**Background**
A venue that shows art and science wants a moving exhibit that lets visitors see how plain linked bars turn a steady rotation into a walk. It is a motor-driven walking sculpture with four legs. It stands in one place on the floor while its feet step in the air. An artist's workshop builds it: one person with hand-run machines, and no budget for moulds, dies or forging tools.

**Goals**
- Each foot takes a step at least 600 mm long and lifts at least 300 mm.
- Each leg makes 15 to 25 steps a minute, and the speed can be set.
- Links and drive stay open to view, without covers.
- It holds any pose when power goes, and something caught in it can be freed without power.
- A keeper runs it from the barrier. The stop button is 0.8 to 1.2 m above the floor and breaks the motor's current directly. After a stop, jam or power cut, it restarts only when start is pressed.

**Constraints**
- One is built, in one year, at a middle price.
- The venue's closed barrier, 1.2 m high, encloses 4.2 by 2.3 m. Moving parts stay at least 1 m inside it.
- The sculpture stands free. Only the floor along the barrier may be drilled.
- A push at the sculpture's top of 20% of its weight must not tip it. The controls stand a 150 N push by the keeper.
- Total mass is at most 45 kg.
- Supply is a 230 V socket, with a rated input of 125 W. Only low voltage may cross the floor to the sculpture.
- Use is indoors, dry and attended.

## Design

**What the brief fixes**

The barrier leaves the moving parts 2.2 m of width and 0.3 m of depth. The legs carry only themselves, so the loads are their own weight, a foot that catches, and people pushing on the stand or the controls. With one to build, I buy what needs special tools and make the rest from flat bar, sheet and board.

**Design decisions**

1. **Leg linkage: Klann six-bar.** It has five moving links and seven joints a leg. A Jansen leg has seven moving links and ten joints, so four legs would need twelve more joints. The Klann leg also lifts its foot by about half its stride, which is the ratio asked for.

2. **Scale: a 175 mm crank.** This is a stock bicycle crank length. It gives a stride of 670 mm, a lift of about 340 mm and a sweep about 2.13 m wide. A crank of 157 mm would just reach 600 mm. One of 185 mm would sweep 2.25 m and break the 1 m rule.

3. **One plate, with legs on both faces.** Two outer plates would support the pivots at both ends but hide the legs. A single aluminium plate, 870 x 620 x 4.76 mm, carries a left and a right leg on each face. The longest axle is 265 mm, which sets the depth. The two cranks stand half a turn apart, so much of one pair's weight balances the other's.

4. **Links: aluminium bar, 31.75 x 4.76 mm.** Steel bar weighs 2.9 times as much and would push the drive past its rating. The bent links are two straight bars, lapped and held by three 5 mm rivets. Cut whole from sheet, a leg would need a blank 1.1 m long, where bar is only sawn and drilled. The rivets lie on the lap's long diagonal, which spreads the outer two 52 mm apart on a leg and 102 mm on a rod.

5. **Pivots: PTFE-lined bushes on steel sleeves.** An M8 bolt or axle clamps the sleeve to one link or to a standoff, and the next link's bush turns on it. The bolt can therefore be tight while the joint stays free, with 0.44 mm of end play. The seat is chamfered on the flange's side only, which leaves 3.76 mm of land in the thin bar. The price is that rods and upper rockers come in two hands.

6. **Crankshaft: bicycle parts.** A sealed bottom bracket sits in a weld-on shell, whose flange is screwed to the plate. Forged cranks go on its square tapers. At the drive's limit a crank pin sees 20 N m x 32/43 / 0.175 m = 85 N square to the crank, far below a rider's weight. Left and right rods share one pin, 19.2 mm apart.

7. **Drive: worm gear motor and chain.** The crankshaft has a crank at each end, so the motor sits 307 mm above it.
   - *Speed:* 15 rpm x 43/32 = 20 rpm at the cranks.
   - *Torque:* the legs need an estimated 11.5 N m at the motor shaft, still to be tested. The motor is rated at 18 N m.
   - *Holding:* a spur gear motor would waste less power but needs a brake. The worm holds by itself, at an efficiency of 28 W / 108 W = 26%.
   - *Freeing:* a 44 mm hand wheel on the worm's free end moves the chain 2π x 87 mm / 100 = 5.5 mm a turn.
   - *Ring:* four M5 screws on an 18 mm radius join the 43-tooth ring to its hub. Each carries 20 / (4 x 0.018) = 278 N.

8. **Chain tension: a rigid idler.** A chain of 86 links would just go round both rings, with nothing to take up wear. The legs' torque reverses four times a turn and pulls the idler's run with up to 7.7 N m / 0.065 m = 118 N, so a sprung arm would knock. One M8 bolt clamps the arm through a slot in the plate, and the chain has 88 links. Wear of 1% is 11 mm, taken up by resetting the arm.

9. **Stand: pine posts and plywood.** Posts of 65 x 40 mm stand on a base 860 x 800 x 22 mm, with gussets behind. The rear feet pass about 70 mm over the gussets. A steel frame would have to be welded and painted, where timber is only cut, drilled and varnished. The plate hangs on two pegs through the posts and stays clamped when a leg comes off.

10. **Controls: a separate post in the barrier's line.** Loose, it would tip under less than 20 N at the button, so its 500 mm square foot is screwed to the floor. The box holds the mains inlet, a 24 V supply and the drive board. One stop contact breaks the motor's current and the other drops the run relay. A key switch in series with the second contact drops the relay too, and lets its key out only at off. Without it, someone who put the mains plug back could start the legs with the keeper inside. A jam above 4.3 A for a third of a second trips the relay until start is pressed again.

11. **Leads.** The mains cord stops at the box. A 7 mm two-core lead takes 24 V down the control post, over the floor, up the right post and across the plate's back, under the swept planes. Each cord is clamped at the foot, so one that is caught pulls at floor level.

**Making**

- *Bars:* sawn and drilled in jigs, with bush seats reamed. The rods' long scarfs are milled.
- *Plate, 43-tooth ring, idler arm, shell flange:* laser-cut, then drilled or tapped in jigs.
- *Sleeves, pins, standoffs, hub, roller, hand wheel:* turned from bar.
- *Box and lid:* laser-cut aluminium sheet; the box is folded.
- *Base, panel, gussets, control foot and brace:* routed plywood, varnished.
- *Bought:* cranks, bottom bracket, 32-tooth ring, chain, gear motor, bushes, idler bearing, supply, switches and cord set.

**Assembly and service**

1. Screw the stand together and set the two lower pegs in its posts.
2. On the plate, fit the bottom bracket, motor, 43-tooth ring, idler and cranks. Close the chain, then press the idler outward with 15 N at the chain's slackest place and clamp it at 23 N m.
3. Hang the plate on its pegs, run up the hexagon standoffs and draw up the post nuts. Add the upper axles with their standoffs.
4. Rivet the legs and rods, press in the bushes, and join each leg to its rod and rockers on the bench.
5. Hang the rear legs, then the front ones, left before right. A leg comes off the same way, by its two axle nuts and the crank pin's screw. A left leg waits for the right one on its pin.
6. Run the motor lead, build the control post and screw its foot down.

**Check against the brief**

| Target | Verdict |
|---|---|
| Step 600 mm, lift 300 mm | Met: 670 and about 340 mm |
| 15 to 25 steps a minute, adjustable | Met by ratio: 20 at full speed, with a trimmer behind the lid |
| Open to view | Met |
| Holds its pose; freed without power | Worm and hand wheel provide it; to be tested |
| Stop button at 0.8 to 1.2 m | Met: about 1.02 m |
| Direct stop, no restart by itself | Designed in; to be tested |
| 1 m inside the barrier | Met: 1.03 m at the ends, 1.02 m at front and back, if the base is marked out from the barrier and stands centred to within 15 mm |
| Stands free; only the floor along the barrier drilled | Met: the base has no floor fixings, and the control foot's screws lie within 0.29 m of the barrier's line |
| Push of 20% of weight | Met by calculation: 294 N x 0.4 / 1.55 m = 76 N at the highest hip, against 59 N. It doesn't tip, but the upper rocker would bend: see below |
| 150 N at the controls | 150 x 1.02 / (2 x 0.465) = 165 N on each floor screw; to be tested in the venue's floor |
| 45 kg | Met by estimate: 12 + 2 + 16 + 6 = 36 kg |
| 125 W | Not shown: 24 V x 4.3 A / 0.87 = 119 W before the trip acts, with an assumed supply efficiency of 87%, and 135 W at the board's 4.9 A limit until it does. The input must be measured, and trip and limit set lower if it is over |
| Low voltage to the sculpture | Met: 24 V |
| One built, middle price | Not costed: the bought parts, the laser cutting, which goes out to a supplier, and the workshop's hours must be priced before release |

**Trade-offs and open points**

- The open chain can nip with up to 20 N m / 0.087 m = 230 N, and bars close to a pivot with more. Safety rests on the barrier, which has no gate switch, so the keeper takes the key out of its switch and pulls the mains plug before going in, and carries the key along. Any spare key is kept locked away, as it would start the legs too. Nothing yet keeps a visitor from opening the gate while the legs walk: that need is missed. Before release the gate must get a lock that opens only with the switch's key and keeps it while the gate is open, and timing must show the legs at rest before that key can open it. How the lock is held on the gate, when only the floor may be drilled, has to be worked out with the venue; the model doesn't have it.
- The flat bars are weak sideways. At a foot, 35 N gives 35 x 580 / 89 = 228 MPa at the knee hole, close to yield. The 59 N push at the highest hip gives about 59 x 336 / 67 = 296 MPa at the upper rocker's bush hole, past the 276 MPa at which 6061-T6 yields. Shins and upper rockers must be made thicker or stiffened there before release.
- The stand would not bear a person's fall. Whether it has to is still to be asked of the venue.
- Reversing is not immediate: the drive board first keeps the motor off for a second or so, to let it coast out. The board's relays time this pause.

design.py (build123d, millimetres) builds the pieces and their assembly, and ends with product, the parts list, where each made piece names the folder of its shop programs. Its other words: bodies: what moves as one, the first standing still; joins: how the copies of a body hold; joints: a tree, each at 0 in the pose drawn; stops: copies that meet at the end of a range; loops: pins that close a linkage; couples: gears, screws, belts and cables; cables: drawn only; order: each copy with the way it comes from, and how far; show: about six seconds of the product at work; yearly: how many are made in a year; spec: the ratings, loads, sizes and flows of such a product; drives: what moves each axis; tools: tool points with their payload; unit: two parts of one bought reducer or screw. Part 1 of 3:

FILE: design.py
"""Walking sculpture: four Klann legs of flat bar on an upright plate, turned by bicycle cranks, rings and chain."""
import math
from collections import defaultdict
from math import acos, asin, atan2, ceil, cos, degrees, dist, floor, hypot, pi, radians, sin, tan

from build123d import *


# ---- Linkage. Places are (x, z) from the crankshaft; a depth is measured outward from the plate's face.
CRANK_Z = 790  # crankshaft above the floor
CRANK_R = 175
CRANK_TURN = 179  # the front crank points left, the rear one half a turn from it
LOWER_PIVOT, UPPER_PIVOT = (382, -112), (150, 402)
LOWER_ROCKER, UPPER_ROCKER = 205, 336
PIN_TO_ELBOW, ELBOW_TO_LAP, LAP_TO_KNEE, ROD_BEND = 383, 115, 225, 18
FOOT_TO_KNEE, KNEE_TO_LAP, LAP_TO_HIP, LEG_BEND = 580, 110, 482, 36
BAR_W, BAR_END, FOOT_HOLE = 31.75, 18, 6
BAR_T = 4.76
RIVET_D, RIVET_HOLE, ROD_RIVETS, LEG_RIVETS = 5, 5.1, 51, 26  # three to a lap, along its long diagonal
SCARF_TIP = 6  # taken off the point of a rod bar

# ---- Pivots: an M8 bolt, at 8 N m, clamps a sleeve to one link, and the other link's bush runs on the sleeve
BOLT_HOLE, LEAD_IN, BREAK = 8.2, 0.5, 0.3
WASHER_D, WASHER_T, WASHER_HOLE = 24, 2, 8.4  # ISO 7093 M8
BUSH_BORE, BUSH_D, BUSH_L, BUSH_FLANGE_D, BUSH_FLANGE_T, BUSH_PRESS = 12, 14, 7, 20, 1, 0.05  # seat H7, chamfered on the flange's side only
JOURNAL_D, JOURNAL_L, COLLAR_D, COLLAR_L = 11.97, 8.2, 20, 9  # journal f7; 0.03 of play across, 0.44 along
THRUST_T, THRUST_HOLE = 2, 14.3
STANDOFF_D, STANDOFF_BORE, AXLE_D, AXLE_TAP = 19.05, 8.4, 8, 20  # the lower standoffs are tapped M8 at the plate
POST_THREAD, POST_PITCH, POST_TAKE_UP, POST_WASHER_T, POST_HOLE = 16, 1.5, 2, 3, 19.5  # M16 x 1.5
LINK_GAP = COLLAR_L + BUSH_FLANGE_T
SLEEVE_L = COLLAR_L + JOURNAL_L
ROD_STEP = SLEEVE_L + WASHER_T  # from the left rod to the right one on a crank pin
PEDAL_D, PEDAL_PITCH, PEDAL_L, PEDAL_RELIEF = 14.29, 1.27, 13, (12.4, 2.5)  # pedal thread 9/16 x 20 (ISO 6701)
PIN_HEXAGON, PIN_TAP, PIN_DRILL = 19.05, (8, 17), (6.8, 21)  # across, deep
SPACER_BORE, SPACER_L = 12.1, 11.4  # between the two rods

# ---- Plate
PLATE_W, PLATE_TOP, PLATE_CORNER, PLATE_BLEND = 405, 458, 45, 45
PLATE_BASE_W, PLATE_BASE_H = 870, 100
PLATE_T = 4.76

# ---- Chain drive: bicycle chain 1/2 x 1/8 inch (ISO 9633)
PITCH, DRIVE_Z = 12.7, 307
DRIVE_TEETH, CRANK_TEETH, TOOTH_H, TOOTH_SEAT = 43, 32, 4, 4.05
RING_T, BLACK_T, TOOTH_BEVEL, BEVEL_SLOPE = 2.8, 2.66, 0.7, 30  # bright ring, black ring, and the lead-in on both sides of its teeth
CHAIN_LINKS, CHAIN_ROLLER, CHAIN_INSIDE, CHAIN_PIN, CHAIN_W = 88, 7.75, 3.18, 3.6, 8.6
LINK_H, LINK_WAIST, LINK_T = 8.6, 6.4, 1
WINDOW_IN, WINDOW_OUT, WINDOW_CORNER, SPOKE_W, PIN_SPOKE_W, PIN_HOLE, PIN_HOLE_R = 29, 44, 3, 14, 20, 11, 37
HUB_D, HUB_SCREWS_R = 54, 18
HUB_T, RING_BORE, HUB_PILOT = 12, 23.8, 23.75  # the black ring's bore centres on the hub's barrel
BOLT_CIRCLE, RING_INSIDE, RING_TAB, TAB_BLEND = 94, 51, 7, 2  # bicycle five-arm circle of 94
SPIDER_ROOT, SPIDER_TIP, SPIDER_HUB, SPIDER_GROOVE = 15, 13, 19, (22, 37, 5, 1.5)  # groove: from, to, wide, deep
SPIDER_AT, SPIDER_T, RING_PLAY = 41.5, 5, 0.05  # the bright ring centres on the spider's shoulders
RING_NUT_D, RING_NUT_L, RING_THREAD, RING_BOLT_L, RING_HEAD = 10, 7, 8, 7, (12, 1.5)  # chainring bolts M8 x 0.75
CRANK_AT, CRANK_H, CRANK_T = 36, 27, 13  # depth of both cranks' bosses, height to the pedal face, arm
CRANK_BOSS, CRANK_ROOT, CRANK_EYE, CRANK_EDGE, RECESS_D, RECESS_AT = 34, 36, 28, 2, 22, 17
FLUTE_FROM, FLUTE_TO, FLUTE_W, FLUTE_DEEP, FLUTE_R = 38, 145, 14, 3, 2
RING_AT, BLACK_AT = SPIDER_AT - RING_T, SPIDER_AT - BLACK_T
CHAIN_AT = RING_AT + RING_T / 2

# ---- Bottom bracket, measured from the middle of the plate
SHELL_D, SHELL_W, SHELL_HOLE = 40, 68, 40.2
CUP_D, CUP_PITCH, CUP_L, CUP_FLANGE, CUP_LIP = 34.8, 1.058, 16, 38, 2  # BSA 1.37 x 24 (ISO 6696), left-handed in front
CARTRIDGE_D, SPLINE_D, SPINDLE_D, SPINDLE_L = 31, 24, 17, 107
SQUARE, TAPER, TAPER_L, TAPER_PRESS = 12.65, 2, 18, 0.02  # JIS square taper
END_SCREW, END_PITCH, END_THREAD = 8, 1, 18  # M8 x 1
FLANGE_D, FLANGE_T, FLANGE_SCREWS_R = 80, 6.35, 32
SCREW_D, SCREW_HOLE, SCREW_SINK = 5, 5.5, 11.2  # M5, and the countersink of ISO 10642

# ---- Motor, measured forward from the plate's back
MOTOR_CIRCLE, M6_HOLE, NOSE_D, NOSE_L, NOSE_HOLE = 50.8, 6.6, 28, 21, 28.2
SHOULDER_D, SHOULDER_AT, SHAFT_D, SHAFT_L, SHAFT_PLAY, SHAFT_TAP = 17, 22, 14, 35, 0.02, 16  # M5 in its end
KEY_W, KEY_L, KEY_OUT, KEYWAY_OUT, KEY_PLAY = 5, 28, 2, 2.3, 0.02  # DIN 6885 A
GEARBOX_D, GEARBOX_FROM, GEARBOX_TO = 96, -14, -56
WORM_Y, WORM_Z, CAN_D, CAN_FROM, CAN_TO, SOCKET_AT = 38, -38, 63, 56, 170, (61, -16, -38)
WORM_RATIO, WORM_D, WORM_L, WORM_WHEEL_D, WORM_WHEEL_W, WORM_CASE_END = 100, 14, 30, 61, 10, -40
WORM_END_D, WORM_END, WORM_FLAT = 8, -68, 0.5  # the worm's free end carries the hand wheel
HAND_WHEEL_D, HAND_WHEEL_L, HAND_WHEEL_EDGE = 44, 18, 1.5
HUB_BARREL = PLATE_T + SPIDER_AT - SHOULDER_AT
HUB_SCREWS = 45  # degrees from the key

# ---- Tensioner: a rigid idler, clamped by one bolt through the plate's slot
TENSIONER, SLOT_L = (-118.5, 154), 96
ARM_L, ARM_HEAD, ARM_TIP, ARM_HOLES = 73, 22, 14, ((21, 10), (33, 7), (42.5, 5))  # lightening holes: along, across
ARM_SCREW_AT, ARM_SCREW_D = 54, 4
ARM_AT, ARM_T, ARM_SWING = 20, 4.76, 158  # unclamped, it swings so many degrees inside the chain's loop before it meets the same run again
ROLLER_FLANGE_D = 24
RIB_D, RIB_W, ROLLER_D, ROLLER_L, ROLLER_GAP, ROLLER_LIP = 20.6, 2.6, 17, 12, 9.6, 11  # the chain runs between the flanges
BEARING_BORE, BEARING_D, BEARING_W, BEARING_RACE, BEARING_PRESS = 5, 13, 4, 7.6, 0.01  # 695-ZZ in a seat N7
ROLLER_PIN_D, ROLLER_NECK, ROLLER_SCREW_HOLE = 10, (7.2, 2), 5.2  # its neck touches the inner ring only
ROLLER_PIN_L = CHAIN_AT - BEARING_W / 2 - ARM_AT - ARM_T

# ---- Stand
POST_W, REST_HEAD = 65, 12
POST_T, POST_TOP = 40, -70
PANEL_W, PANEL_HOLE = 860, 36
PANEL_H, PANEL_T = 330, 15
PANEL_SCREWS = ((-18, PANEL_H - 18), (18, PANEL_H - 52), (-18, 110), (18, 72))  # from each post's foot
BASE_D, BASE_T, BASE_CORNER = 800, 22, 20
GUSSET_L, GUSSET_H, GUSSET_T, GUSSET_TOP, GUSSET_END = 210, 150, 22, 30, 60  # the rear feet pass 70 over it
GUSSET_SCREWS, POST_SCREWS = (60, 170), (-16, 16)
POST_THROUGH, BACK_PILOT = (45, 130), (3.5, 34)  # screws through a post into its gusset
POST_X = LOWER_PIVOT[0]
POST_L, POST_HOLE_Z = CRANK_Z + POST_TOP - BASE_T, CRANK_Z + LOWER_PIVOT[1] - BASE_T
PANEL_X = PANEL_W / 2 - POST_X - POST_W / 2  # flush with the left post
REST_Z = LOWER_PIVOT[1] - PLATE_BASE_H / 2 - REST_HEAD / 2
PANEL_PILOT, FRAME_PILOT, REST_PILOT, BOX_PILOT = (2.8, 28), (3.5, 41), (4.5, 35), (2.8, 21)  # across, deep
PANEL_SINK, FRAME_SINK = (4.5, 8), (5.5, 10)  # hole, countersink

# ---- Control box, on a post of its own in the barrier's line; its x runs to the right, y up and z toward the keeper
KEEPER_AT, KEEPER_POST_L = (1350, -1100), 960  # x and y of the post's front face, over a metre from the bars' sweep
KEEPER_FOOT, BOX_LIFT = (500, 500), 5
FLOOR_FIXINGS, FLOOR_SINK = (430, 430), (6.6, 12)  # for four countersunk screws 6 x 70 into the venue's floor, in 8 mm plugs where that is masonry
BRACE_L, BRACE_H, BRACE_FIXINGS, BRACE_FEET, BRACE_PILOT = 420, 250, (32, 140, (0, 150)), (-180, -100, 100, 180), (3.5, 31)
CLAMP_AT, CLAMP_PILOT = (130, -42), (3.4, 18)  # a P-clip anchors each cord on the foot
BOX_L, BOX_W, BOX_H, BOX_T, BOX_R, BOX_FIXINGS = 320, 200, 62, 1.52, 1.6, (36, 160)
LID_W, LID_CORNER, LID_SCREWS, CLINCH_HOLE, M4_HOLE = 236, 4, (140, 220, 3, 2), 5.4, 4.5
VENT, VENT_GRID, TRIMMER_HOLE = (40, 4), (56, 12, 4, 8), 8
WALL_Z, STOP_X, START_X, KEY_SWITCH_X, TOGGLE_X, GLAND_X, INLET_Y = 33, 55, -45, 120, -100, -60, -75
STOP_HOLE, START_HOLE, TOGGLE_HOLE, GLAND_HOLE, INLET_CUT = 22.3, 16.2, 6.2, 16.2, (47.5, 27.5, 1)
SUPPLY_AT, SUPPLY, SUPPLY_HOLES, SCREW_IN = (72, -5), (159, 97, 30), (117, 77), 2  # a screw may enter no deeper
TERMINAL_STEP, TERMINAL_PITCH, TERMINAL_SIDE = 17, 9.5, 12.25
BOARD_AT, BOARD, BOARD_HOLES, BOARD_LIFT = (-100, 0), (100, 130, 2), (90, 120), 10
BOARD_TERMINALS = {"supply": (43, 14, 90, 2), "feed": (43, 34, 90, 2), "stop": (43, 48, 90, 2), "start": (28, 58, 180, 2),
                   "toggle": (0, 58, 180, 3), "motor": (28, -58, 0, 2)}  # x, y, turn, poles
BOARD_PITCH, BOARD_HOLE, TRIMMER = 5.08, 3.2, (-40, 0)
MAINS_EARTH, SUPPLY_EARTH, LID_EARTH = (70, -75), (5, -64), (-100, -82)
EARTH_NUT, TAG_T, TAG_L, TAG_Z = 3.2, 0.75, 17, 1.65
BOX_Z = KEEPER_POST_L - BOX_W / 2  # its top is level with the post's
TRIMMER_AT = (BOARD_AT[0] + TRIMMER[0], BOARD_AT[1] + TRIMMER[1])
SUPPLY_TERMINALS = {name: ((TERMINAL_STEP - SUPPLY[0]) / 2, TERMINAL_SIDE + k * TERMINAL_PITCH, 19.5)
                    for k, name in enumerate(("PE", "N", "L", "0 V", "0 V spare", "24 V", "24 V spare"), -3)}
INLET_MOUTH, INLET_PINS = (13.5, 0, 3), ((2, -7), (2, 7), (-2, 0))
CONNECTOR_L, MAINS_PLUG_D, MAINS_PLUG_L, MAINS_PLUG_AT = 55, 39.5, 62, 420  # the cord set; its plug lies to the right of the post
INLET_TABS = {"PE": (11.5, 0, -32), "N": (15.5, 7, -32), "L, fused": (15.5, -7, -32),
              "N in": (-10.5, 4, -32), "L in": (-10.5, -4, -32), "N out": (-17.5, 4, -32), "L out": (-17.5, -4, -32)}  # the inlet's, then its switch's
STOP_SCREWS = [(x, y, -39) for y in (-5, 5) for x in (-19, 19)]  # two contact blocks
START_TABS, TOGGLE_TABS = ((-4, 0, -33), (4, 0, -33), (0, 0, -33)), ((4.7, 0, -14), (0, 0, -14), (-4.7, 0, -14))
LEAD_D, CORE_D, CLIP_H, CLIP_SIDE = 7, 2.4, 6.5, 22
PLATE_CLIPS = ((112, 215, 0), (112, -30, 0), (230, -112, 90))  # x, z, turn
POST_CLIPS, KEEPER_CLIPS = [(POST_X + CLIP_SIDE, z, 0) for z in (-250, -400, -550, -700)], (620, 350)

# ---- Rubber-lined P-clip, as sold
P_CLIP_D = 7  # diameter of the cable, pipe or hose that it holds
P_CLIP_W = 12  # width of the steel band
P_CLIP_T = 0.8  # thickness of the band
P_CLIP_LINER = 1.5  # thickness of the rubber under the band
P_CLIP_BEND = 1.5  # inner radius of the upper leg's bend
P_CLIP_HOLE = 5.3  # screw hole
P_CLIP_HX = 12.0  # from the bundle's axis to the screw
P_CLIP_END = 18.0  # from the bundle's axis to the legs' end
P_CLIP_RUN = 4.36  # straight rubber on the lower leg
P_CLIP_ARC = 278  # how far the rubber goes round the loop
P_CLIP_WIDE = 14.4  # width over the rubber
CLAMP_T, CLAMP_H = 2 * P_CLIP_T + 0.2, P_CLIP_T + P_CLIP_LINER + P_CLIP_D / 2  # over both legs, and to the cord's axis

UP = (Align.CENTER, Align.CENTER, Align.MIN)
DOWN = (Align.CENTER, Align.CENTER, Align.MAX)


# ================================================================ Plane geometry
def polar(start, length, angle):
    return (start[0] + length * cos(radians(angle)), start[1] + length * sin(radians(angle)))


def heading(a, b):
    return degrees(atan2(b[1] - a[1], b[0] - a[0]))


def meet(a, from_a, b, from_b, hand):
    """The pin that joins a link on a to a link on b."""
    apart = dist(a, b)
    return polar(a, from_a, heading(a, b) + hand * degrees(acos((from_a**2 + apart**2 - from_b**2) / (2 * from_a * apart))))


def grid(along_x, along_y, centre=(0, 0)):
    return [(centre[0] + i * along_x / 2, centre[1] + j * along_y / 2) for i in (-1, 1) for j in (-1, 1)]


def circle_of(radius, count, first=0, centre=(0, 0)):
    return [polar(centre, radius, first + 360 * k / count) for k in range(count)]


def leg_points(crank):
    """The pivots of a right-hand leg at that crank angle."""
    pin = polar((0, 0), CRANK_R, crank)
    elbow = meet(pin, PIN_TO_ELBOW, LOWER_PIVOT, LOWER_ROCKER, 1)
    rod_lap = polar(elbow, ELBOW_TO_LAP, heading(pin, elbow))
    knee = polar(rod_lap, LAP_TO_KNEE, heading(pin, elbow) + ROD_BEND)
    to_hip = polar((KNEE_TO_LAP, 0), LAP_TO_HIP, LEG_BEND)
    hip = meet(knee, hypot(*to_hip), UPPER_PIVOT, UPPER_ROCKER, -1)
    shin = heading(knee, hip) - heading((0, 0), to_hip)
    return {"pin": pin, "elbow": elbow, "rod lap": rod_lap, "knee": knee, "hip": hip, "leg lap": polar(knee, KNEE_TO_LAP, shin),
            "foot": polar(knee, -FOOT_TO_KNEE, shin), "lower pivot": LOWER_PIVOT, "upper pivot": UPPER_PIVOT}


def swing(crank, side, link, against=None):
    """How far a link, given by two of its pivots, turns each way from where it stands at that crank angle."""
    def angle(turn):
        at = leg_points(turn)
        return heading(at[link[0]], at[link[1]]) - (heading(at[against[0]], at[against[1]]) if against else 0)

    turns = [side * (angle(turn) - angle(crank)) for turn in range(360)]
    return floor(min(turns)), ceil(max(turns))


def layers(side):
    """Depth of each bar's inner face. The right rod lies outside the left, and a right leg is a left one turned over."""
    rod = CRANK_AT + CRANK_H + LINK_GAP + (side > 0) * ROD_STEP
    across = BAR_T + LINK_GAP
    shin = rod + side * (BAR_T - across)
    return {"Inner rod": rod, "Outer rod": rod + side * BAR_T, "Lower rocker": rod + across,
            "Shin": shin, "Thigh": shin + side * BAR_T, "Upper rocker": shin + side * (BAR_T + across)}


def standoff_length(rocker, side):
    return layers(side)[rocker] - LINK_GAP


def axle_length(rocker, side):
    return 5 * ceil((PLATE_T + 2 * (standoff_length(rocker, side) + SLEEVE_L + WASHER_T + 11.5)) / 5)


def pitch_radius(teeth):
    return PITCH / 2 / sin(pi / teeth)


ROLLER_CENTRE = (TENSIONER[0], TENSIONER[1] - ARM_L)
WHEELS = [((0, 0), pitch_radius(CRANK_TEETH)), ((0, DRIVE_Z), pitch_radius(DRIVE_TEETH)), (ROLLER_CENTRE, (RIB_D + CHAIN_ROLLER) / 2)]


def chain_pins():
    """The chain's pins, anticlockwise from the bright ring, over the black ring and round the roller."""
    pairs = list(zip(WHEELS, WHEELS[1:] + WHEELS[:1]))
    leaves = [heading(a, b) - degrees(acos((ra - rb) / dist(a, b))) for (a, ra), (b, rb) in pairs]
    ahead = (CRANK_TURN - leaves[-1]) % (360 / CRANK_TEETH) * CRANK_TEETH / 360  # pitches to the next pin
    pins = []
    for k, ((a, ra), (b, rb)) in enumerate(pairs):
        tooth = 2 * degrees(asin(PITCH / 2 / ra))
        wrap = (leaves[k] - leaves[k - 1]) % 360 / tooth
        start, end = polar(a, ra, leaves[k]), polar(b, rb, leaves[k])
        while ahead < wrap + dist(start, end) / PITCH:
            pins.append(polar(a, ra, leaves[k - 1] + ahead * tooth) if ahead < wrap else polar(start, (ahead - wrap) * PITCH, leaves[k] + 90))
            ahead += 1
        ahead -= wrap + dist(start, end) / PITCH
    return pins[:CHAIN_LINKS]


DRIVE_TURN = heading((0, DRIVE_Z), min(chain_pins(), key=lambda pin: dist(pin, polar(*WHEELS[1], 8))))  # a tooth gap meets the chain


def rivets(length, bend, pitch):
    return [polar((length, 0), k * pitch, bend / 2) for k in (-1, 0, 1)]


def lap_corners(length, bend):
    """x of the heel and of the point of a lapped end, which is cut flush with the other bar's outer edge."""
    heel = length + BAR_W / 2 * tan(radians(bend / 2))
    return heel, heel + BAR_W / tan(radians(bend))


# ================================================================ Links: each lies along x about z = 0, with a pivot at the origin, or the foot hole on the shin
def bush_seats(seats):
    """Each seat is (x, face): it is chamfered on the top face (1) or on the underside (-1), where the bush's flange lies."""
    for x, face in seats:
        with Locations(Plane((x, 0, face * BAR_T / 2), z_dir=(0, 0, face))):
            CounterSinkHole(BUSH_D / 2, BUSH_D / 2 + BUSH_FLANGE_T, counter_sink_angle=90)


def rocker(length, far_face=1):
    with BuildPart() as bar:
        with Locations((length / 2, 0)):
            Box(length + 2 * BAR_END, BAR_W, BAR_T)
        bush_seats([(0, 1), (length, far_face)])
    return bar.part


def lapped_bar(length, bend, pitch, holes=(), bushed=False, blunt=0):
    heel, point = lap_corners(length, bend)
    with BuildPart() as bar:
        with BuildSketch():
            Polygon((-BAR_END, -BAR_W / 2), (heel, -BAR_W / 2), (point, BAR_W / 2), (-BAR_END, BAR_W / 2), align=None)
            if blunt:
                split(bisect_by=Plane.YZ.offset(point - blunt), keep=Keep.BOTTOM)
        extrude(amount=BAR_T / 2, both=True)
        with Locations(*rivets(length, bend, pitch)):
            Hole(RIVET_HOLE / 2)
        for x, d in holes:
            with Locations((x, 0)):
                Hole(d / 2)
        if bushed:
            bush_seats([(0, 1)])
    return bar.part


def mirrored(piece):
    with BuildPart() as other_hand:
        mirror(piece, about=Plane.XY)
    return other_hand.part


INNER_ROD = dict(length=PIN_TO_ELBOW + ELBOW_TO_LAP, bend=ROD_BEND, pitch=ROD_RIVETS, holes=[(PIN_TO_ELBOW, BOLT_HOLE)], bushed=True, blunt=SCARF_TIP)
OUTER_ROD = dict(length=LAP_TO_KNEE, bend=ROD_BEND, pitch=ROD_RIVETS, holes=[], bushed=True, blunt=SCARF_TIP)
SHIN = dict(length=FOOT_TO_KNEE + KNEE_TO_LAP, bend=LEG_BEND, pitch=LEG_RIVETS, holes=[(0, FOOT_HOLE), (FOOT_TO_KNEE, BOLT_HOLE)])
THIGH = dict(length=LAP_TO_HIP, bend=LEG_BEND, pitch=LEG_RIVETS, holes=[(0, BOLT_HOLE)])


def make_upper_rocker():
    return rocker(UPPER_ROCKER)


def make_left_upper_rocker():
    return rocker(UPPER_ROCKER, far_face=-1)


def make_lower_rocker():
    return rocker(LOWER_ROCKER)


def make_inner_rod():
    return lapped_bar(**INNER_ROD)


def make_outer_rod():
    return lapped_bar(**OUTER_ROD)


def make_mirrored_inner_rod():
    return mirrored(make_inner_rod())


def make_mirrored_outer_rod():
    return mirrored(make_outer_rod())


def make_shin():
    return lapped_bar(**SHIN)


def make_thigh():
    return lapped_bar(**THIGH)


# ================================================================ Pivots
def barrel(d, start, end, mode=Mode.ADD):
    with Locations((0, 0, (start + end) / 2)):
        Cylinder(d / 2, abs(end - start), mode=mode)


def hexagon(across, start, end, mode=Mode.ADD):
    with BuildSketch(Plane.XY.offset(start), mode=Mode.PRIVATE) as section:
        RegularPolygon(across / 2, 6, major_radius=False)
    extrude(section.sketch, amount=end - start, mode=mode)


def pilots(holes):
    for start, along, d, deep in holes:
        with Locations(Plane(origin=start, z_dir=along)):
            Cylinder(d / 2, deep, align=UP, mode=Mode.SUBTRACT)


def bored(steps, bore, edge=LEAD_IN):
    """A turned piece on z = 0 from (diameter, length) steps, with both ends chamfered."""
    with BuildPart() as piece:
        z = 0
        for d, length in steps:
            with Locations((0, 0, z)):
                Cylinder(d / 2, length, align=UP)
            z += length
        rims = piece.edges().filter_by(GeomType.CIRCLE).sort_by(Axis.Z)
        chamfer([rims[0], rims[-1]], edge)
        Hole(bore / 2)
    return piece.part


def make_pivot_sleeve():
    return bored([(COLLAR_D, COLLAR_L), (JOURNAL_D, JOURNAL_L)], BOLT_HOLE, BREAK)


def make_thrust_washer():
    return ring(WASHER_D, THRUST_HOLE, THRUST_T)


def make_upper_standoff(side):
    return bored([(STANDOFF_D, standoff_length("Upper rocker", side))], STANDOFF_BORE)


def make_lower_standoff(side):
    """A long nut: at 15 N m it clamps the plate to the post standoff, whether the legs are on or off."""
    length = standoff_length("Lower rocker", side)
    with BuildPart() as standoff:
        hexagon(STANDOFF_D, 0, length)
        Hole(AXLE_D / 2)
        barrel(STANDOFF_BORE, AXLE_TAP, length, Mode.SUBTRACT)
    return standoff.part


def make_post_standoff(side):
    """Carries the axle, passes through the post and bears on the plate. A nut on its thread clamps the post, and takes up the wood's shrinkage."""
    plain, length = POST_T - POST_TAKE_UP, standoff_length("Lower rocker", side)
    with BuildPart() as standoff:
        add(bored([(STANDOFF_D, plain), (POST_THREAD, length - plain)], AXLE_D, 2 * LEAD_IN))
        barrel(STANDOFF_BORE, AXLE_TAP, length, Mode.SUBTRACT)
    return standoff.part


PIN_END = COLLAR_L + ROD_STEP + JOURNAL_L


def make_crank_pin():
    """Screws into a crank like a pedal, right-handed in front and left-handed behind; one journal carries both rods."""
    with BuildPart() as pin:
        barrel(PEDAL_D, -PEDAL_L, -PEDAL_RELIEF[1])
        chamfer(pin.edges().sort_by(Axis.Z)[0], 2 * LEAD_IN)
        barrel(PEDAL_RELIEF[0], -PEDAL_RELIEF[1], 0)
        hexagon(PIN_HEXAGON, 0, COLLAR_L)
        barrel(JOURNAL_D, COLLAR_L, PIN_END)
        chamfer(pin.edges().sort_by(Axis.Z)[-1], LEAD_IN)
        pilots([((0, 0, PIN_END), (0, 0, -1), *hole) for hole in (PIN_TAP, PIN_DRILL)])
    return pin.part


def make_rod_spacer():
    return bored([(COLLAR_D, SPACER_L)], SPACER_BORE, BREAK)


# ================================================================ Plate: its front face on z = PLATE_T
SHAFTS = [(0, 0), (0, DRIVE_Z)]
AXLES = [(side * x, z) for x, z in (LOWER_PIVOT, UPPER_PIVOT) for side in (-1, 1)]
PLATE_SCREWS = circle_of(FLANGE_SCREWS_R, 5)
MOTOR_SCREWS = circle_of(MOTOR_CIRCLE / 2, 3, 0, SHAFTS[1])


def make_plate():
    with BuildPart() as plate:
        with BuildSketch() as outline:
            with Locations((0, LOWER_PIVOT[1])):
                SlotOverall(PLATE_BASE_W, PLATE_BASE_H)
                Rectangle(PLATE_W, PLATE_TOP - LOWER_PIVOT[1], align=(Align.CENTER, Align.MIN))
            corners = outline.vertices().filter_by(lambda v: abs(abs(v.X) - PLATE_W / 2) < 0.01).group_by(Axis.Y)
            fillet(corners[-1], PLATE_CORNER)
            fillet(outline.vertices().filter_by(lambda v: abs(abs(v.X) - PLATE_W / 2) < 0.01).group_by(Axis.Y)[0], PLATE_BLEND)
        extrude(amount=PLATE_T)
        for shaft, d in zip(SHAFTS, (SHELL_HOLE, NOSE_HOLE)):
            with Locations(shaft):
                Hole(d / 2)
        with Locations(*AXLES):
            Hole(BOLT_HOLE / 2)
        with BuildSketch():
            with Locations((TENSIONER[0] + SLOT_L / 2, TENSIONER[1])):
                SlotCenterToCenter(SLOT_L, BOLT_HOLE)
        extrude(amount=PLATE_T, mode=Mode.SUBTRACT)
        with Locations(*[(x, y, PLATE_T) for x, y in PLATE_SCREWS]):
            CounterSinkHole(SCREW_HOLE / 2, SCREW_SINK / 2, counter_sink_angle=90)
        with Locations(*MOTOR_SCREWS):
            Hole(M6_HOLE / 2)
    return plate.part


# ================================================================ Chain drive: the bright ring, cranks and chain are bought bicycle parts
def toothed_disc(teeth):
    """A chain wheel's outline, with a tooth gap on +x. Each flank is an arc about the next roller."""
    centre, lean = (pitch_radius(teeth), 0), 180 / teeth
    flank = [polar(polar(centre, PITCH, 90 + lean), PITCH - TOOTH_SEAT, 270 + lean + rise) for rise in (0, 20, 40)]
    other = [(x, -y) for x, y in flank]
    with BuildSketch(mode=Mode.PRIVATE) as gap:
        with BuildLine():
            ThreePointArc(other[0], (centre[0] - TOOTH_SEAT, 0), flank[0])
            ThreePointArc(*flank)
            Line(flank[-1], other[-1])
            ThreePointArc(*other)
        make_face()
    with BuildSketch(mode=Mode.PRIVATE) as disc:
        Circle(centre[0] + TOOTH_H)
        with PolarLocations(0, teeth):
            add(gap.sketch, mode=Mode.SUBTRACT)
    return disc.sketch


def make_black_ring():
    """Cut to the pattern of a BMX sprocket, and drilled for the hub's four screws, which carry the torque."""
    teeth, tip, run = toothed_disc(DRIVE_TEETH), pitch_radius(DRIVE_TEETH) + TOOTH_H, TOOTH_BEVEL / tan(radians(BEVEL_SLOPE))
    with BuildPart() as wheel:
        extrude(teeth, amount=BLACK_T)
        with BuildSketch(Plane.XZ):
            Polygon((0, 0), (tip - run, 0), (tip + run / 2, 1.5 * TOOTH_BEVEL), (tip + run / 2, BLACK_T - 1.5 * TOOTH_BEVEL), (tip - run, BLACK_T), (0, BLACK_T), align=None)
        revolve(axis=Axis.Z, mode=Mode.INTERSECT)
        with BuildSketch() as windows:
            Circle(WINDOW_OUT)
            Circle(WINDOW_IN, mode=Mode.SUBTRACT)
            with PolarLocations(WINDOW_OUT, 4):
                Rectangle(WINDOW_OUT, SPOKE_W, mode=Mode.SUBTRACT)
            with Locations((0, -WINDOW_OUT)):
                Rectangle(PIN_SPOKE_W, WINDOW_OUT, mode=Mode.SUBTRACT)
            fillet(windows.vertices(), WINDOW_CORNER)
        extrude(amount=BLACK_T, mode=Mode.SUBTRACT)
        with Locations((0, -PIN_HOLE_R)):
            Hole(PIN_HOLE / 2)
        with PolarLocations(HUB_SCREWS_R, 4):
            Hole(SCREW_HOLE / 2)
        Hole(RING_BORE / 2)
    return wheel.part


def make_ring_hub():
    """Sits on the motor's keyed shaft, drawn against its shoulder; a set screw on the key takes out the play."""
    with BuildPart() as hub:
        Cylinder(HUB_D / 2, HUB_T, align=UP)
        chamfer(hub.edges().sort_by(Axis.Z)[-1], 2 * LEAD_IN)
        barrel(HUB_PILOT, -HUB_BARREL, 0)
        Hole(SHAFT_D / 2)
        chamfer(hub.edges().group_by(Axis.Z)[0], LEAD_IN)
        with Locations((0, 0, -HUB_BARREL)):
            Box(SHAFT_D / 2 + KEYWAY_OUT, KEY_W + KEY_PLAY, HUB_BARREL + HUB_T, align=(Align.MIN, Align.CENTER, Align.MIN), mode=Mode.SUBTRACT)
        pilots([((0, 0, HUB_T / 2), (1, 0, 0), SCREW_D, HUB_D)])
        with PolarLocations(HUB_SCREWS_R, 4, HUB_SCREWS):
            Hole(SCREW_D / 2)
    return hub.part


def make_hand_wheel():
    """Winds the worm without power, to free what is caught: 5.5 mm of chain a turn, at under 0.5 N m. It is smooth, as it turns with the motor."""
    with BuildPart() as wheel:
        add(bored([(HAND_WHEEL_D, HAND_WHEEL_L)], WORM_END_D, HAND_WHEEL_EDGE))
        chamfer(wheel.edges().filter_by(GeomType.CIRCLE).group_by(Axis.Z)[0].sort_by(SortBy.RADIUS)[0], LEAD_IN)
        pilots([((0, 0, HAND_WHEEL_L / 2), (1, 0, 0), SCREW_D, HAND_WHEEL_D)])
    return wheel.part


def make_bright_ring():
    teeth = toothed_disc(CRANK_TEETH)
    with BuildPart() as wheel:
        extrude(teeth, amount=RING_T)
        with BuildSketch() as opening:
            Circle(RING_INSIDE)
            with PolarLocations(BOLT_CIRCLE / 2 + RING_TAB, 5):
                SlotCenterToCenter(2 * RING_TAB, 2 * RING_TAB, mode=Mode.SUBTRACT)
            fillet(opening.vertices().filter_by(lambda v: hypot(v.X, v.Y) > RING_INSIDE - 0.01), TAB_BLEND)
        extrude(amount=RING_T, mode=Mode.SUBTRACT)
        with PolarLocations(BOLT_CIRCLE / 2, 5):
            Hole((RING_NUT_D + RING_PLAY) / 2)
    return wheel.part


def tapered(length, head, tip):
    """The outline of an arm along x, round at both ends."""
    lean = degrees(acos((head - tip) / 2 / length))
    a, b = polar((0, 0), head / 2, lean), polar((length, 0), tip / 2, lean)
    with BuildSketch(mode=Mode.PRIVATE) as outline:
        with BuildLine():
            ThreePointArc(a, (-head / 2, 0), (a[0], -a[1]))
            Line((a[0], -a[1]), (b[0], -b[1]))
            ThreePointArc((b[0], -b[1]), (length + tip / 2, 0), b)
            Line(b, a)
        make_face()
    return outline.sketch


SPINDLE_IN = (SPINDLE_L - PLATE_T) / 2 - CRANK_AT  # how far the taper enters a crank


def crank_arm(crank):
    """A forged arm along x on its boss, with a flute, a square taper socket, the bolt's recess and the pedal's eye."""
    with BuildSketch(Plane.XY.offset(CRANK_H), mode=Mode.PRIVATE) as outline:
        add(tapered(CRANK_R, CRANK_ROOT, CRANK_EYE))
    extrude(outline.sketch, amount=-CRANK_T)
    fillet(crank.edges().filter_by(Plane.XY).filter_by_position(Axis.Z, CRANK_H - CRANK_T - 0.01, CRANK_H + 0.01), CRANK_EDGE)
    barrel(CRANK_BOSS, 0, CRANK_H - CRANK_T / 2)
    with BuildSketch(Plane.XY.offset(CRANK_H), mode=Mode.PRIVATE) as flute:
        with Locations(((FLUTE_FROM + FLUTE_TO) / 2, 0)):
            SlotCenterToCenter(FLUTE_TO - FLUTE_FROM, FLUTE_W)
    extrude(flute.sketch, amount=-FLUTE_DEEP, mode=Mode.SUBTRACT)
    fillet(crank.edges().filter_by(Plane.XY).filter_by_position(Axis.Z, CRANK_H - FLUTE_DEEP - 0.01, CRANK_H - FLUTE_DEEP + 0.01), FLUTE_R)
    mouth = SQUARE - TAPER_PRESS + 2 * SPINDLE_IN * tan(radians(TAPER))
    with BuildSketch(mode=Mode.PRIVATE) as socket:
        Rectangle(mouth, mouth)
    extrude(socket.sketch, amount=RECESS_AT, taper=TAPER, mode=Mode.SUBTRACT)
    barrel(RECESS_D, RECESS_AT, CRANK_H, Mode.SUBTRACT)
    with Locations((CRANK_R, 0)):
        Hole(PEDAL_D / 2)


def make_front_crank():
    """The bicycle's right crank, forged in one with its five-arm spider."""
    seat, (start, end, wide, deep) = SPIDER_AT - CRANK_AT, SPIDER_GROOVE
    arm = tapered(BOLT_CIRCLE / 2, SPIDER_ROOT, SPIDER_TIP)
    with BuildPart() as crank:
        with BuildSketch():
            Circle(SPIDER_HUB)
            with PolarLocations(0, 5, 180):
                add(arm)
        extrude(amount=seat + SPIDER_T)
        with BuildSketch():
            Circle(BOLT_CIRCLE)
            Circle(BOLT_CIRCLE / 2 - RING_TAB - RING_PLAY, mode=Mode.SUBTRACT)
        extrude(amount=seat, mode=Mode.SUBTRACT)
        with BuildSketch(Plane.XY.offset(seat + SPIDER_T)):
            with PolarLocations((start + end) / 2, 5, 180):
                SlotOverall(end - start, wide)
        extrude(amount=-deep, mode=Mode.SUBTRACT)
        with PolarLocations(BOLT_CIRCLE / 2, 5, 180):
            Hole((RING_NUT_D + RING_PLAY) / 2)
        crank_arm(crank)
    return crank.part


def make_rear_crank():
    with BuildPart() as crank:
        crank_arm(crank)
    return crank.part


def make_chain():
    # A bicycle chain, closed by its joining link, carries the drive from ring to ring
    # Its pins, rollers and plates are one solid here
    pins = chain_pins()
    links = [Location(((a[0] + b[0]) / 2, (a[1] + b[1]) / 2), heading(a, b)) for a, b in zip(pins, pins[1:] + pins[:1])]
    with BuildSketch() as side_plate:
        SlotCenterToCenter(PITCH, LINK_H)
        with GridLocations(0, LINK_WAIST + PITCH, 1, 2):
            Circle(PITCH / 2, mode=Mode.SUBTRACT)
    with BuildPart() as chain:
        with Locations(*pins):
            Cylinder(CHAIN_ROLLER / 2, CHAIN_INSIDE)
            Cylinder(CHAIN_PIN / 2, CHAIN_W)
        for outer in (0, 1):
            inside = CHAIN_INSIDE / 2 + outer * (LINK_T + 0.1)
            with BuildSketch(Plane.XY.offset(inside), Plane.XY.offset(-inside - LINK_T)):
                with Locations(*links[outer::2]):
                    add(side_plate.sketch)
            extrude(amount=LINK_T)
    return chain.part


# ================================================================ Bottom bracket: a bought cartridge in a bought shell; z runs forward
def make_shell_flange():
    """Welded round the shell from behind, and screwed to the plate's back."""
    with BuildPart() as flange:
        Cylinder(FLANGE_D / 2, FLANGE_T, align=UP)
        Hole(SHELL_HOLE / 2)
        with Locations(*PLATE_SCREWS):
            Hole(SCREW_D / 2)
    return flange.part


def make_shell():
    with BuildPart() as shell:
        Cylinder(SHELL_D / 2, SHELL_W)
        chamfer(shell.edges().filter_by(GeomType.CIRCLE), LEAD_IN)
        Hole(CUP_D / 2)
    return shell.part


def splines(z):
    """The notches that the fitting tool engages."""
    with Locations((0, 0, z)):
        Cylinder(SPLINE_D / 2, 2 * CUP_LIP, mode=Mode.SUBTRACT)
        with PolarLocations(SPLINE_D / 2, 20):
            Box(2, 2, 2 * CUP_LIP, mode=Mode.SUBTRACT)


def make_cartridge():
    # Its two sealed ball bearings are one with its body
    with BuildPart() as cartridge:
        barrel(CARTRIDGE_D, CUP_LIP - SHELL_W / 2, SHELL_W / 2)
        barrel(CUP_D, SHELL_W / 2 - CUP_L, SHELL_W / 2)
        barrel(CUP_FLANGE, SHELL_W / 2, SHELL_W / 2 + CUP_LIP)
        splines(SHELL_W / 2 + CUP_LIP)
        Hole((SPINDLE_D + RING_PLAY) / 2)
    return cartridge.part


def make_cartridge_cup():
    with BuildPart() as cup:
        barrel(CUP_D, 0, CUP_L)
        barrel(CARTRIDGE_D + RING_PLAY, CUP_LIP, CUP_L, Mode.SUBTRACT)
        splines(0)
    return cup.part


def make_crank_spindle():
    end, root = SPINDLE_L / 2, (SQUARE / 2 + TAPER_L * tan(radians(TAPER)), SPINDLE_L / 2 - TAPER_L)
    with BuildPart() as flat:
        with BuildSketch(Plane.XZ):
            Polygon(root, (SPINDLE_D, root[1]), (SPINDLE_D, end), (SQUARE / 2, end), align=None)
        extrude(amount=SPINDLE_D, both=True)
    with BuildPart() as spindle:
        barrel(SPINDLE_D, 0, end)
        chamfer(spindle.edges().sort_by(Axis.Z)[-1], LEAD_IN)
        with PolarLocations(0, 4):
            add(flat.part, mode=Mode.SUBTRACT)
        barrel(END_SCREW, end - END_THREAD, end, Mode.SUBTRACT)
        mirror(about=Plane.XY)
    return spindle.part


# ================================================================ Tensioner
def make_tensioner_arm():
    outline = tapered(ARM_L, ARM_HEAD, ARM_TIP)
    with BuildPart() as arm:
        extrude(outline, amount=ARM_T)
        for x, d in ((0, BOLT_HOLE), *ARM_HOLES, (ARM_SCREW_AT, ARM_SCREW_D), (ARM_L, ROLLER_SCREW_HOLE)):
            with Locations((x, 0)):
                Hole(d / 2)
    return arm.part


def make_tensioner_post():
    """The bolt squeezes it between arm and plate; its faces are bare and dry."""
    return bored([(ARM_HEAD, ARM_AT)], BOLT_HOLE, BREAK)


def make_roller_pin():
    return bored([(ROLLER_PIN_D, ROLLER_PIN_L - ROLLER_NECK[1]), ROLLER_NECK], ROLLER_SCREW_HOLE, BREAK)


def make_roller():
    """A flanged steel tyre on a ball bearing. Its rib lies over the balls and carries the chain's rollers; the flanges stand 2 mm over the chain's plates."""
    with BuildPart() as roller:
        Cylinder(ROLLER_FLANGE_D / 2, ROLLER_L)
        Cylinder(ROLLER_FLANGE_D / 2, ROLLER_GAP, mode=Mode.SUBTRACT)
        Cylinder(ROLLER_D / 2, ROLLER_GAP)
        Cylinder(RIB_D / 2, RIB_W)
        Hole(ROLLER_LIP / 2)
        barrel(BEARING_D - BEARING_PRESS, -BEARING_W / 2, ROLLER_L / 2, Mode.SUBTRACT)
        chamfer(roller.edges().group_by(Axis.Z)[-1], BREAK)
    return roller.part


# ================================================================ Stand
FOOT_PILOTS = [((x, POST_T / 2, 0), (0, 0, 1), *FRAME_PILOT) for x in POST_SCREWS]
POST_PILOTS = [((x, 0, z), (0, 1, 0), *PANEL_PILOT) for x, z in PANEL_SCREWS] + [((0, 0, CRANK_Z + REST_Z - BASE_T), (0, 1, 0), *REST_PILOT)] + FOOT_PILOTS
BRACE_HOLES = grid(*BRACE_FIXINGS)
KEEPER_PILOTS = ([((x, 0, z), (0, 1, 0), *BOX_PILOT) for x, z in grid(*BOX_FIXINGS, (0, BOX_Z))]
                 + [((x, 0, z), (0, 1, 0), *BRACE_PILOT) for x, z in BRACE_HOLES] + FOOT_PILOTS)
BRACE_PILOTS = [((x, 0, GUSSET_T / 2), (0, 1, 0), *FRAME_PILOT) for x in BRACE_FEET]
GUSSET_PILOTS = ([((x, 0, GUSSET_T / 2), (0, 1, 0), *FRAME_PILOT) for x in GUSSET_SCREWS]
                 + [((0, z, GUSSET_T / 2), (1, 0, 0), *BACK_PILOT) for z in POST_THROUGH])
FOOT_SCREWS = [(x, POST_T / 2) for x in POST_SCREWS] + [(0, POST_T + y) for y in GUSSET_SCREWS]
BASE_SCREWS = [(side * POST_X + x, y) for side in (-1, 1) for x, y in FOOT_SCREWS]
PANEL_HOLES = [(side * POST_X + x, z) for side in (-1, 1) for x, z in PANEL_SCREWS]
KEEPER_FOOT_Y = POST_T + GUSSET_L + BASE_CORNER - KEEPER_FOOT[1] / 2
BRACE_SCREWS, FLOOR_SCREWS = [(x, -GUSSET_T / 2) for x in BRACE_FEET], grid(*FLOOR_FIXINGS, (0, KEEPER_FOOT_Y))
CLAMP_PILOTS = [((side * CLAMP_AT[0], CLAMP_AT[1] - P_CLIP_HX, BASE_T), (0, 0, -1), *CLAMP_PILOT) for side in (-1, 1)]


def timber(length, holes):
    """Stands on z = 0 with its front face on y = 0."""
    Box(POST_W, POST_T, length, align=(Align.CENTER, Align.MIN, Align.MIN))
    with Locations(*[Plane.XZ.location * Pos(0, z) for z in POST_THROUGH]):
        CounterSinkHole(FRAME_SINK[0] / 2, FRAME_SINK[1] / 2, counter_sink_angle=90)
    pilots(holes)


def make_post():
    with BuildPart() as post:
        timber(POST_L, POST_PILOTS)
        with Locations(Plane.XZ.location * Pos(0, POST_HOLE_Z)):
            Hole(POST_HOLE / 2)
    return post.part


def make_control_post():
    with BuildPart() as post:
        timber(KEEPER_POST_L, KEEPER_PILOTS)
    return post.part


def make_panel():
    with BuildPart() as panel:
        with Locations((PANEL_X, PANEL_H / 2)):
            Box(PANEL_W, PANEL_H, PANEL_T, align=UP)
            Hole(PANEL_HOLE / 2)
        with Locations(*[(x, y, PANEL_T) for x, y in PANEL_HOLES]):
            CounterSinkHole(PANEL_SINK[0] / 2, PANEL_SINK[1] / 2, counter_sink_angle=90)
    return panel.part


def floor_board(size, centre, screws):
    # Its y = 0 lies under the posts' front faces
    with BuildPart() as board:
        with BuildSketch():
            with Locations(centre):
                RectangleRounded(*size, BASE_CORNER)
        extrude(amount=BASE_T)
        with Locations(Plane.XY.reverse()):
            with Locations(*[(x, -y) for x, y in screws]):
                CounterSinkHole(FRAME_SINK[0] / 2, FRAME_SINK[1] / 2, counter_sink_angle=90)
    return board.part


def make_base():
    return floor_board((PANEL_W, BASE_D), (PANEL_X, 0), BASE_SCREWS)


def make_control_foot():
    with BuildPart() as foot:
        add(floor_board(KEEPER_FOOT, (0, KEEPER_FOOT_Y), FOOT_SCREWS + BRACE_SCREWS))
        with Locations(*[(x, y, BASE_T) for x, y in FLOOR_SCREWS]):
            CounterSinkHole(FLOOR_SINK[0] / 2, FLOOR_SINK[1] / 2, counter_sink_angle=90)
        pilots(CLAMP_PILOTS)
    return foot.part


def make_control_brace():
    """Stands across the front of the control post, and carries a sideways bump down to the foot."""
    with BuildPart() as brace:
        with BuildSketch():
            Polygon((0, 0), (BRACE_L / 2, 0), (BRACE_L / 2, GUSSET_END), (POST_W / 2, BRACE_H), (0, BRACE_H), align=None)
            mirror(about=Plane.YZ)
        extrude(amount=GUSSET_T)
        with Locations(*[(x, y, GUSSET_T) for x, y in BRACE_HOLES]):
            CounterSinkHole(FRAME_SINK[0] / 2, FRAME_SINK[1] / 2, counter_sink_angle=90)
        pilots(BRACE_PILOTS)
    return brace.part


def make_gusset():
    with BuildPart() as gusset:
        with BuildSketch():
            Polygon((0, 0), (GUSSET_L, 0), (GUSSET_L, GUSSET_END), (GUSSET_TOP, GUSSET_H), (0, GUSSET_H), align=None)
        extrude(amount=GUSSET_T)
        pilots(GUSSET_PILOTS)
    return gusset.part


# ================================================================ Control box
BOX_BEND = BOX_R + BOX_T
FLOOR_HOLES = ([(at, M4_HOLE) for at in grid(*BOX_FIXINGS) + [MAINS_EARTH, SUPPLY_EARTH, LID_EARTH]]
               + [(at, 3.4) for at in grid(*SUPPLY_HOLES, SUPPLY_AT) + grid(*BOARD_HOLES, BOARD_AT)])
TOP_HOLES = [(STOP_X, STOP_HOLE), (START_X, START_HOLE), (KEY_SWITCH_X, START_HOLE), (TOGGLE_X, TOGGLE_HOLE)]
LID_HOLES = [(spot.position.X, spot.position.Y) for spot in GridLocations(*LID_SCREWS)]


def hat(plane, width, height, span, thick, radius):
    """A bent section with its two feet on the plane's x axis and its crown at that height."""
    out, inside = width / 2, width / 2 - thick
    with BuildSketch(plane, mode=Mode.PRIVATE) as section:
        Polygon((0, height - thick), (inside, height - thick), (inside, 0), (span / 2, 0), (span / 2, thick), (out, thick), (out, height), (0, height), align=None)
        for corner, r in (((inside, height - thick), radius), ((out, thick), radius), ((inside, 0), radius + thick), ((out, height), radius + thick)):
            fillet(section.vertices().sort_by_distance(corner)[0], r)
        mirror(about=Plane.YZ)
    return section.sketch

def make_box():
    """A tray with open corners. The long walls end in flanges for the lid, which braces them against a blow on the stop button."""
    flanged = hat(Plane((0, 0, BOX_H), x_dir=(0, 1, 0), z_dir=(-1, 0, 0)), BOX_W, BOX_H, LID_W, BOX_T, BOX_R)
    with BuildPart() as box:
        extrude(flanged, amount=BOX_L / 2 - BOX_BEND, both=True)
        corners = box.edges().filter_by(Axis.Z).group_by(Axis.Y)
        fillet(corners[0] + corners[-1], LID_CORNER)
        with BuildSketch(Plane.XZ) as plain:
            Rectangle(BOX_L, BOX_H, align=(Align.CENTER, Align.MIN))
            fillet(plain.vertices().group_by(Axis.Y)[0], BOX_BEND)
            with Locations((0, BOX_T)):
                RectangleRounded(BOX_L - 2 * BOX_T, 2 * BOX_H, BOX_R, align=(Align.CENTER, Align.MIN), mode=Mode.SUBTRACT)
        extrude(amount=BOX_W / 2 - BOX_BEND, both=True)
        for at, d in FLOOR_HOLES:
            with Locations(at):
                Hole(d / 2)
        with BuildSketch(Plane.XZ):
            for x, d in TOP_HOLES:
                with Locations((x, WALL_Z)):
                    Circle(d / 2)
        extrude(amount=-BOX_W, mode=Mode.SUBTRACT)
        with BuildSketch(Plane.XZ):
            with Locations((GLAND_X, WALL_Z)):
                Circle(GLAND_HOLE / 2)
        extrude(amount=BOX_W, mode=Mode.SUBTRACT)
        with BuildSketch(Plane.YZ):
            with Locations((INLET_Y, WALL_Z)):
                RectangleRounded(*INLET_CUT, rotation=90)
        extrude(amount=BOX_L, mode=Mode.SUBTRACT)
        with Locations(*LID_HOLES):
            Hole(CLINCH_HOLE / 2)
    return box.part


def make_lid():
    with BuildPart() as lid:
        with BuildSketch():
            RectangleRounded(BOX_L, LID_W, LID_CORNER)
            with GridLocations(*VENT_GRID):
                SlotOverall(*VENT, mode=Mode.SUBTRACT)
        extrude(amount=BOX_T)
        with Locations(*LID_HOLES, LID_EARTH):
            Hole(M4_HOLE / 2)
        with Locations(TRIMMER_AT):  # a screwdriver sets the speed through it
            Hole(TRIMMER_HOLE / 2)
    return lid.part


def make_drive_board():
    with BuildPart() as board:
        Box(*BOARD, align=UP)
        with GridLocations(*BOARD_HOLES, 2, 2):
            Hole(BOARD_HOLE / 2)
    return board.part


# ================================================================ Bought parts
# The bearing is two rings without balls, buttons, levers and the key are one with their bodies, and the supply has no terminal cover
def ring(d, bore, high):
    with BuildPart() as piece:
        Cylinder(d / 2, high, align=UP)
        Hole(bore / 2)
    return piece.part


def make_hex_bolt(d, length, across, high):
    with BuildPart() as bolt:
        barrel(d, -length, 0)
        chamfer(bolt.edges().sort_by(Axis.Z)[0], 0.6)
        hexagon(across, 0, high)
    return bolt.part


def make_cap_screw(d, length, head, high, key):
    with BuildPart() as screw:
        barrel(d, -length, 0)
        barrel(head, 0, high)
        fillet(screw.edges().sort_by(Axis.Z)[-1], 0.1 * d)
        chamfer(screw.edges().sort_by(Axis.Z)[0], 0.6)
        hexagon(key, 0.45 * high, high, Mode.SUBTRACT)
    return screw.part


def make_button_screw(d, length, head, high, key):
    with BuildPart() as screw:
        with BuildSketch(Plane.XZ):
            with BuildLine():
                Polyline((0.21 * head, high), (0, high), (0, -length), (d / 2 - 0.6, -length), (d / 2, 0.6 - length), (d / 2, 0), (head / 2, 0), (head / 2, 0.15 * high))
                RadiusArc((head / 2, 0.15 * high), (0.21 * head, high), -0.55 * head)
            make_face()
        revolve(axis=Axis.Z)
        hexagon(key, 0.35 * high, high, Mode.SUBTRACT)
    return screw.part


def cross_recess(head, top):
    with Locations((0, 0, top)):
        for turn in (0, 90):
            Box(0.5 * head, 0.11 * head, 0.45 * head, rotation=(0, 0, turn), mode=Mode.SUBTRACT)


def make_sunk_screw(d, length, head, key=0):
    """Countersunk: with a key size a socket screw, without one a wood screw."""
    point = (d / 2 - 0.5, 0.5) if key else (0.2, 1.2 * d)
    with BuildPart() as screw:
        with BuildSketch(Plane.XZ):
            Polygon((0, 0), (0, -length), (point[0], -length), (d / 2, point[1] - length), (d / 2, (d - head) / 2), (head / 2, 0), align=None)
        revolve(axis=Axis.Z)
        if key:
            hexagon(key, -2.2, 0, Mode.SUBTRACT)
        else:
            cross_recess(head, 0)
    return screw.part


def make_pan_screw(d, length, head, high, pointed=False):
    with BuildPart() as screw:
        barrel(d, -length, 0)
        barrel(head, 0, high)
        fillet(screw.edges().sort_by(Axis.Z)[-1], 0.55 * high)
        tip = screw.edges().sort_by(Axis.Z)[0]
        chamfer(tip, *((0.4 * d, 0.8 * d) if pointed else (0.12 * d, 0.12 * d)), reference=screw.faces().sort_by(Axis.Z)[0])
        cross_recess(head, high)
    return screw.part


def make_set_screw(d, length, key):
    with BuildPart() as screw:
        barrel(d, -length, 0)
        chamfer(screw.edges().sort_by(Axis.Z)[0], 0.6)
        hexagon(key, -3, 0, Mode.SUBTRACT)
    return screw.part


def make_nut(d, across, high, insert=0):
    with BuildPart() as nut:
        hexagon(across, 0, high)
        if insert:
            with Locations((0, 0, high)):
                Cone(0.47 * across, 0.42 * across, insert, align=UP)
        Hole(d / 2)
    return nut.part


def make_rod(d, length):
    with BuildPart() as rod:
        barrel(d, -length, 0)
        chamfer(rod.edges().filter_by(GeomType.CIRCLE), 0.6)
    return rod.part


def make_socket_bolt(d, length, head, high, key, deep):
    """The flat-headed bolts of a crankset."""
    with BuildPart() as bolt:
        barrel(d, -length, 0)
        barrel(head, 0, high)
        chamfer([bolt.edges().sort_by(Axis.Z)[end] for end in (0, -1)], LEAD_IN)
        hexagon(key, high - deep, high, Mode.SUBTRACT)
    return bolt.part


def make_ring_nut():
    with BuildPart() as nut:
        barrel(RING_NUT_D, -RING_NUT_L, 0)
        barrel(RING_HEAD[0], 0, RING_HEAD[1])
        Hole(RING_THREAD / 2)
        with Locations((0, 0, RING_HEAD[1])):
            Box(RING_HEAD[0], 2, 2, mode=Mode.SUBTRACT)  # for the peg spanner
    return nut.part


def make_clinch_nut():
    with BuildPart() as nut:
        barrel(CLINCH_HOLE, -0.9, 0)
        barrel(7.9, 0, 2)
        Hole(4 / 2)  # M4
    return nut.part


def make_rivet():
    head, high, grip = 1.75 * RIVET_D, 0.6 * RIVET_D, 2 * BAR_T
    with BuildPart() as rivet:
        with BuildSketch(Plane.XZ):
            with BuildLine():
                Polyline((head / 2, 0), (RIVET_D / 2, 0), (RIVET_D / 2, -grip), (head / 2, -grip))
                TangentArc((0, -grip - high), (head / 2, -grip), tangent=(1, 0))
                Line((0, -grip - high), (0, high))
                TangentArc((0, high), (head / 2, 0), tangent=(1, 0))
            make_face()
        revolve(axis=Axis.Z)
    return rivet.part


def make_bush():
    with BuildPart() as bush:
        barrel(BUSH_D + BUSH_PRESS, BUSH_FLANGE_T - BUSH_L, 0)
        chamfer(bush.edges().sort_by(Axis.Z)[0], 0.3)
        barrel(BUSH_FLANGE_D, 0, BUSH_FLANGE_T)
        Hole(BUSH_BORE / 2)
        fillet(bush.edges().group_by(Axis.Z)[-1].sort_by(SortBy.RADIUS)[0], 0.9)
    return bush.part


def make_bearing_outer_ring():
    with BuildPart() as race:
        Cylinder(BEARING_D / 2, BEARING_W, align=UP)
        chamfer(race.edges().filter_by(GeomType.CIRCLE), 0.2)
        Hole((BEARING_RACE + 0.1) / 2)
        with Locations((0, 0, 0), (0, 0, BEARING_W)):
            Cylinder(ROLLER_LIP / 2, 2 * BREAK, mode=Mode.SUBTRACT)  # its shields lie below its faces
    return race.part


WORM_AXIS = Plane(origin=(0, WORM_Y, WORM_Z), x_dir=(0, 1, 0), z_dir=(1, 0, 0))


def make_gearbox():
    """The worm housing: mounting face on z = 0. Its nose carries the output bearing through the plate."""
    with BuildPart() as gearbox:
        barrel(GEARBOX_D, GEARBOX_TO, GEARBOX_FROM)
        fillet(gearbox.edges().filter_by(GeomType.CIRCLE), 4)
        barrel(NOSE_D, GEARBOX_FROM, NOSE_L)
        chamfer(gearbox.edges().sort_by(Axis.Z)[-1], 2 * LEAD_IN)
        with PolarLocations(MOTOR_CIRCLE / 2, 3):
            Cylinder(7, -GEARBOX_FROM, align=DOWN)
            Cylinder(6 / 2, 13, align=DOWN, mode=Mode.SUBTRACT)  # M6
        with Locations(WORM_AXIS):
            barrel(26, WORM_CASE_END, CAN_FROM)
            barrel(CAN_D + 2, CAN_FROM - 6, CAN_FROM)
            barrel(WORM_END_D + 0.1, WORM_CASE_END, CAN_FROM - 6, Mode.SUBTRACT)
            Cylinder(WORM_D / 2 + 1, WORM_L + 0.2, mode=Mode.SUBTRACT)
        with Locations((0, 0, WORM_Z)):
            Cylinder(WORM_WHEEL_D / 2 + 1, WORM_WHEEL_W + 1, mode=Mode.SUBTRACT)
        with Locations(SOCKET_AT):
            Box(24, 20, 14, align=(Align.MAX, Align.CENTER, Align.CENTER))
            Box(20, 16.2, 10.2, mode=Mode.SUBTRACT)  # socket for the plug
            with Locations((-6, 0)):
                Box(4.2, 5, 14, mode=Mode.SUBTRACT)  # windows for its barbs
        barrel(SHOULDER_D + 0.1, GEARBOX_TO + 6, NOSE_L, Mode.SUBTRACT)
    return gearbox.part


def make_motor_can():
    with BuildPart() as can:
        with Locations(WORM_AXIS):
            barrel(CAN_D, CAN_FROM, CAN_TO - 6)
            fillet(can.faces().sort_by(Axis.X)[-1].edges(), 8)
            barrel(20, CAN_TO - 6, CAN_TO)
    return can.part


def make_motor_shaft():
    end = SHOULDER_AT + SHAFT_L
    with BuildPart() as shaft:
        barrel(SHOULDER_D, GEARBOX_TO + 6.1, SHOULDER_AT)
        barrel(WORM_WHEEL_D, WORM_Z - WORM_WHEEL_W / 2, WORM_Z + WORM_WHEEL_W / 2)
        barrel(SHAFT_D - SHAFT_PLAY, SHOULDER_AT, end)
        chamfer(shaft.edges().sort_by(Axis.Z)[-1], LEAD_IN)
        with BuildSketch(Plane.YZ):  # its key
            with Locations((0, end - 1 - KEY_L / 2)):
                SlotOverall(KEY_L, KEY_W, rotation=90)
        extrude(amount=SHAFT_D / 2 + KEY_OUT)
        barrel(SCREW_D, end - SHAFT_TAP, end, Mode.SUBTRACT)
    return shaft.part


def make_motor_worm():
    # The worm and its wheel are drawn without teeth
    with BuildPart() as worm:
        barrel(WORM_END_D - SHAFT_PLAY, WORM_END, CAN_FROM - 7)
        chamfer(worm.edges().sort_by(Axis.Z)[0], LEAD_IN)
        Cylinder(WORM_D / 2, WORM_L)
        with Locations((WORM_END_D / 2 - WORM_FLAT, 0, WORM_END)):  # the flat for the set screw
            Box(WORM_END_D, WORM_END_D, HAND_WHEEL_L, align=(Align.MIN, Align.CENTER, Align.MIN), mode=Mode.SUBTRACT)
    return worm.part


def make_motor_plug():
    with BuildPart() as plug:
        Box(16, 10, 10, align=DOWN)
        Box(20, 14, 16, align=UP)
        chamfer(plug.edges().filter_by(Axis.Z).sort_by_distance((8, 5, -5))[0], 2)  # keyed
        with BuildSketch(Plane.YZ):
            for side in (-1, 1):
                Polygon(*[(side * y, z) for y, z in ((5, -4), (5, -8), (5.6, -4))][::side], align=None)
        extrude(amount=2, both=True)
    return plug.part
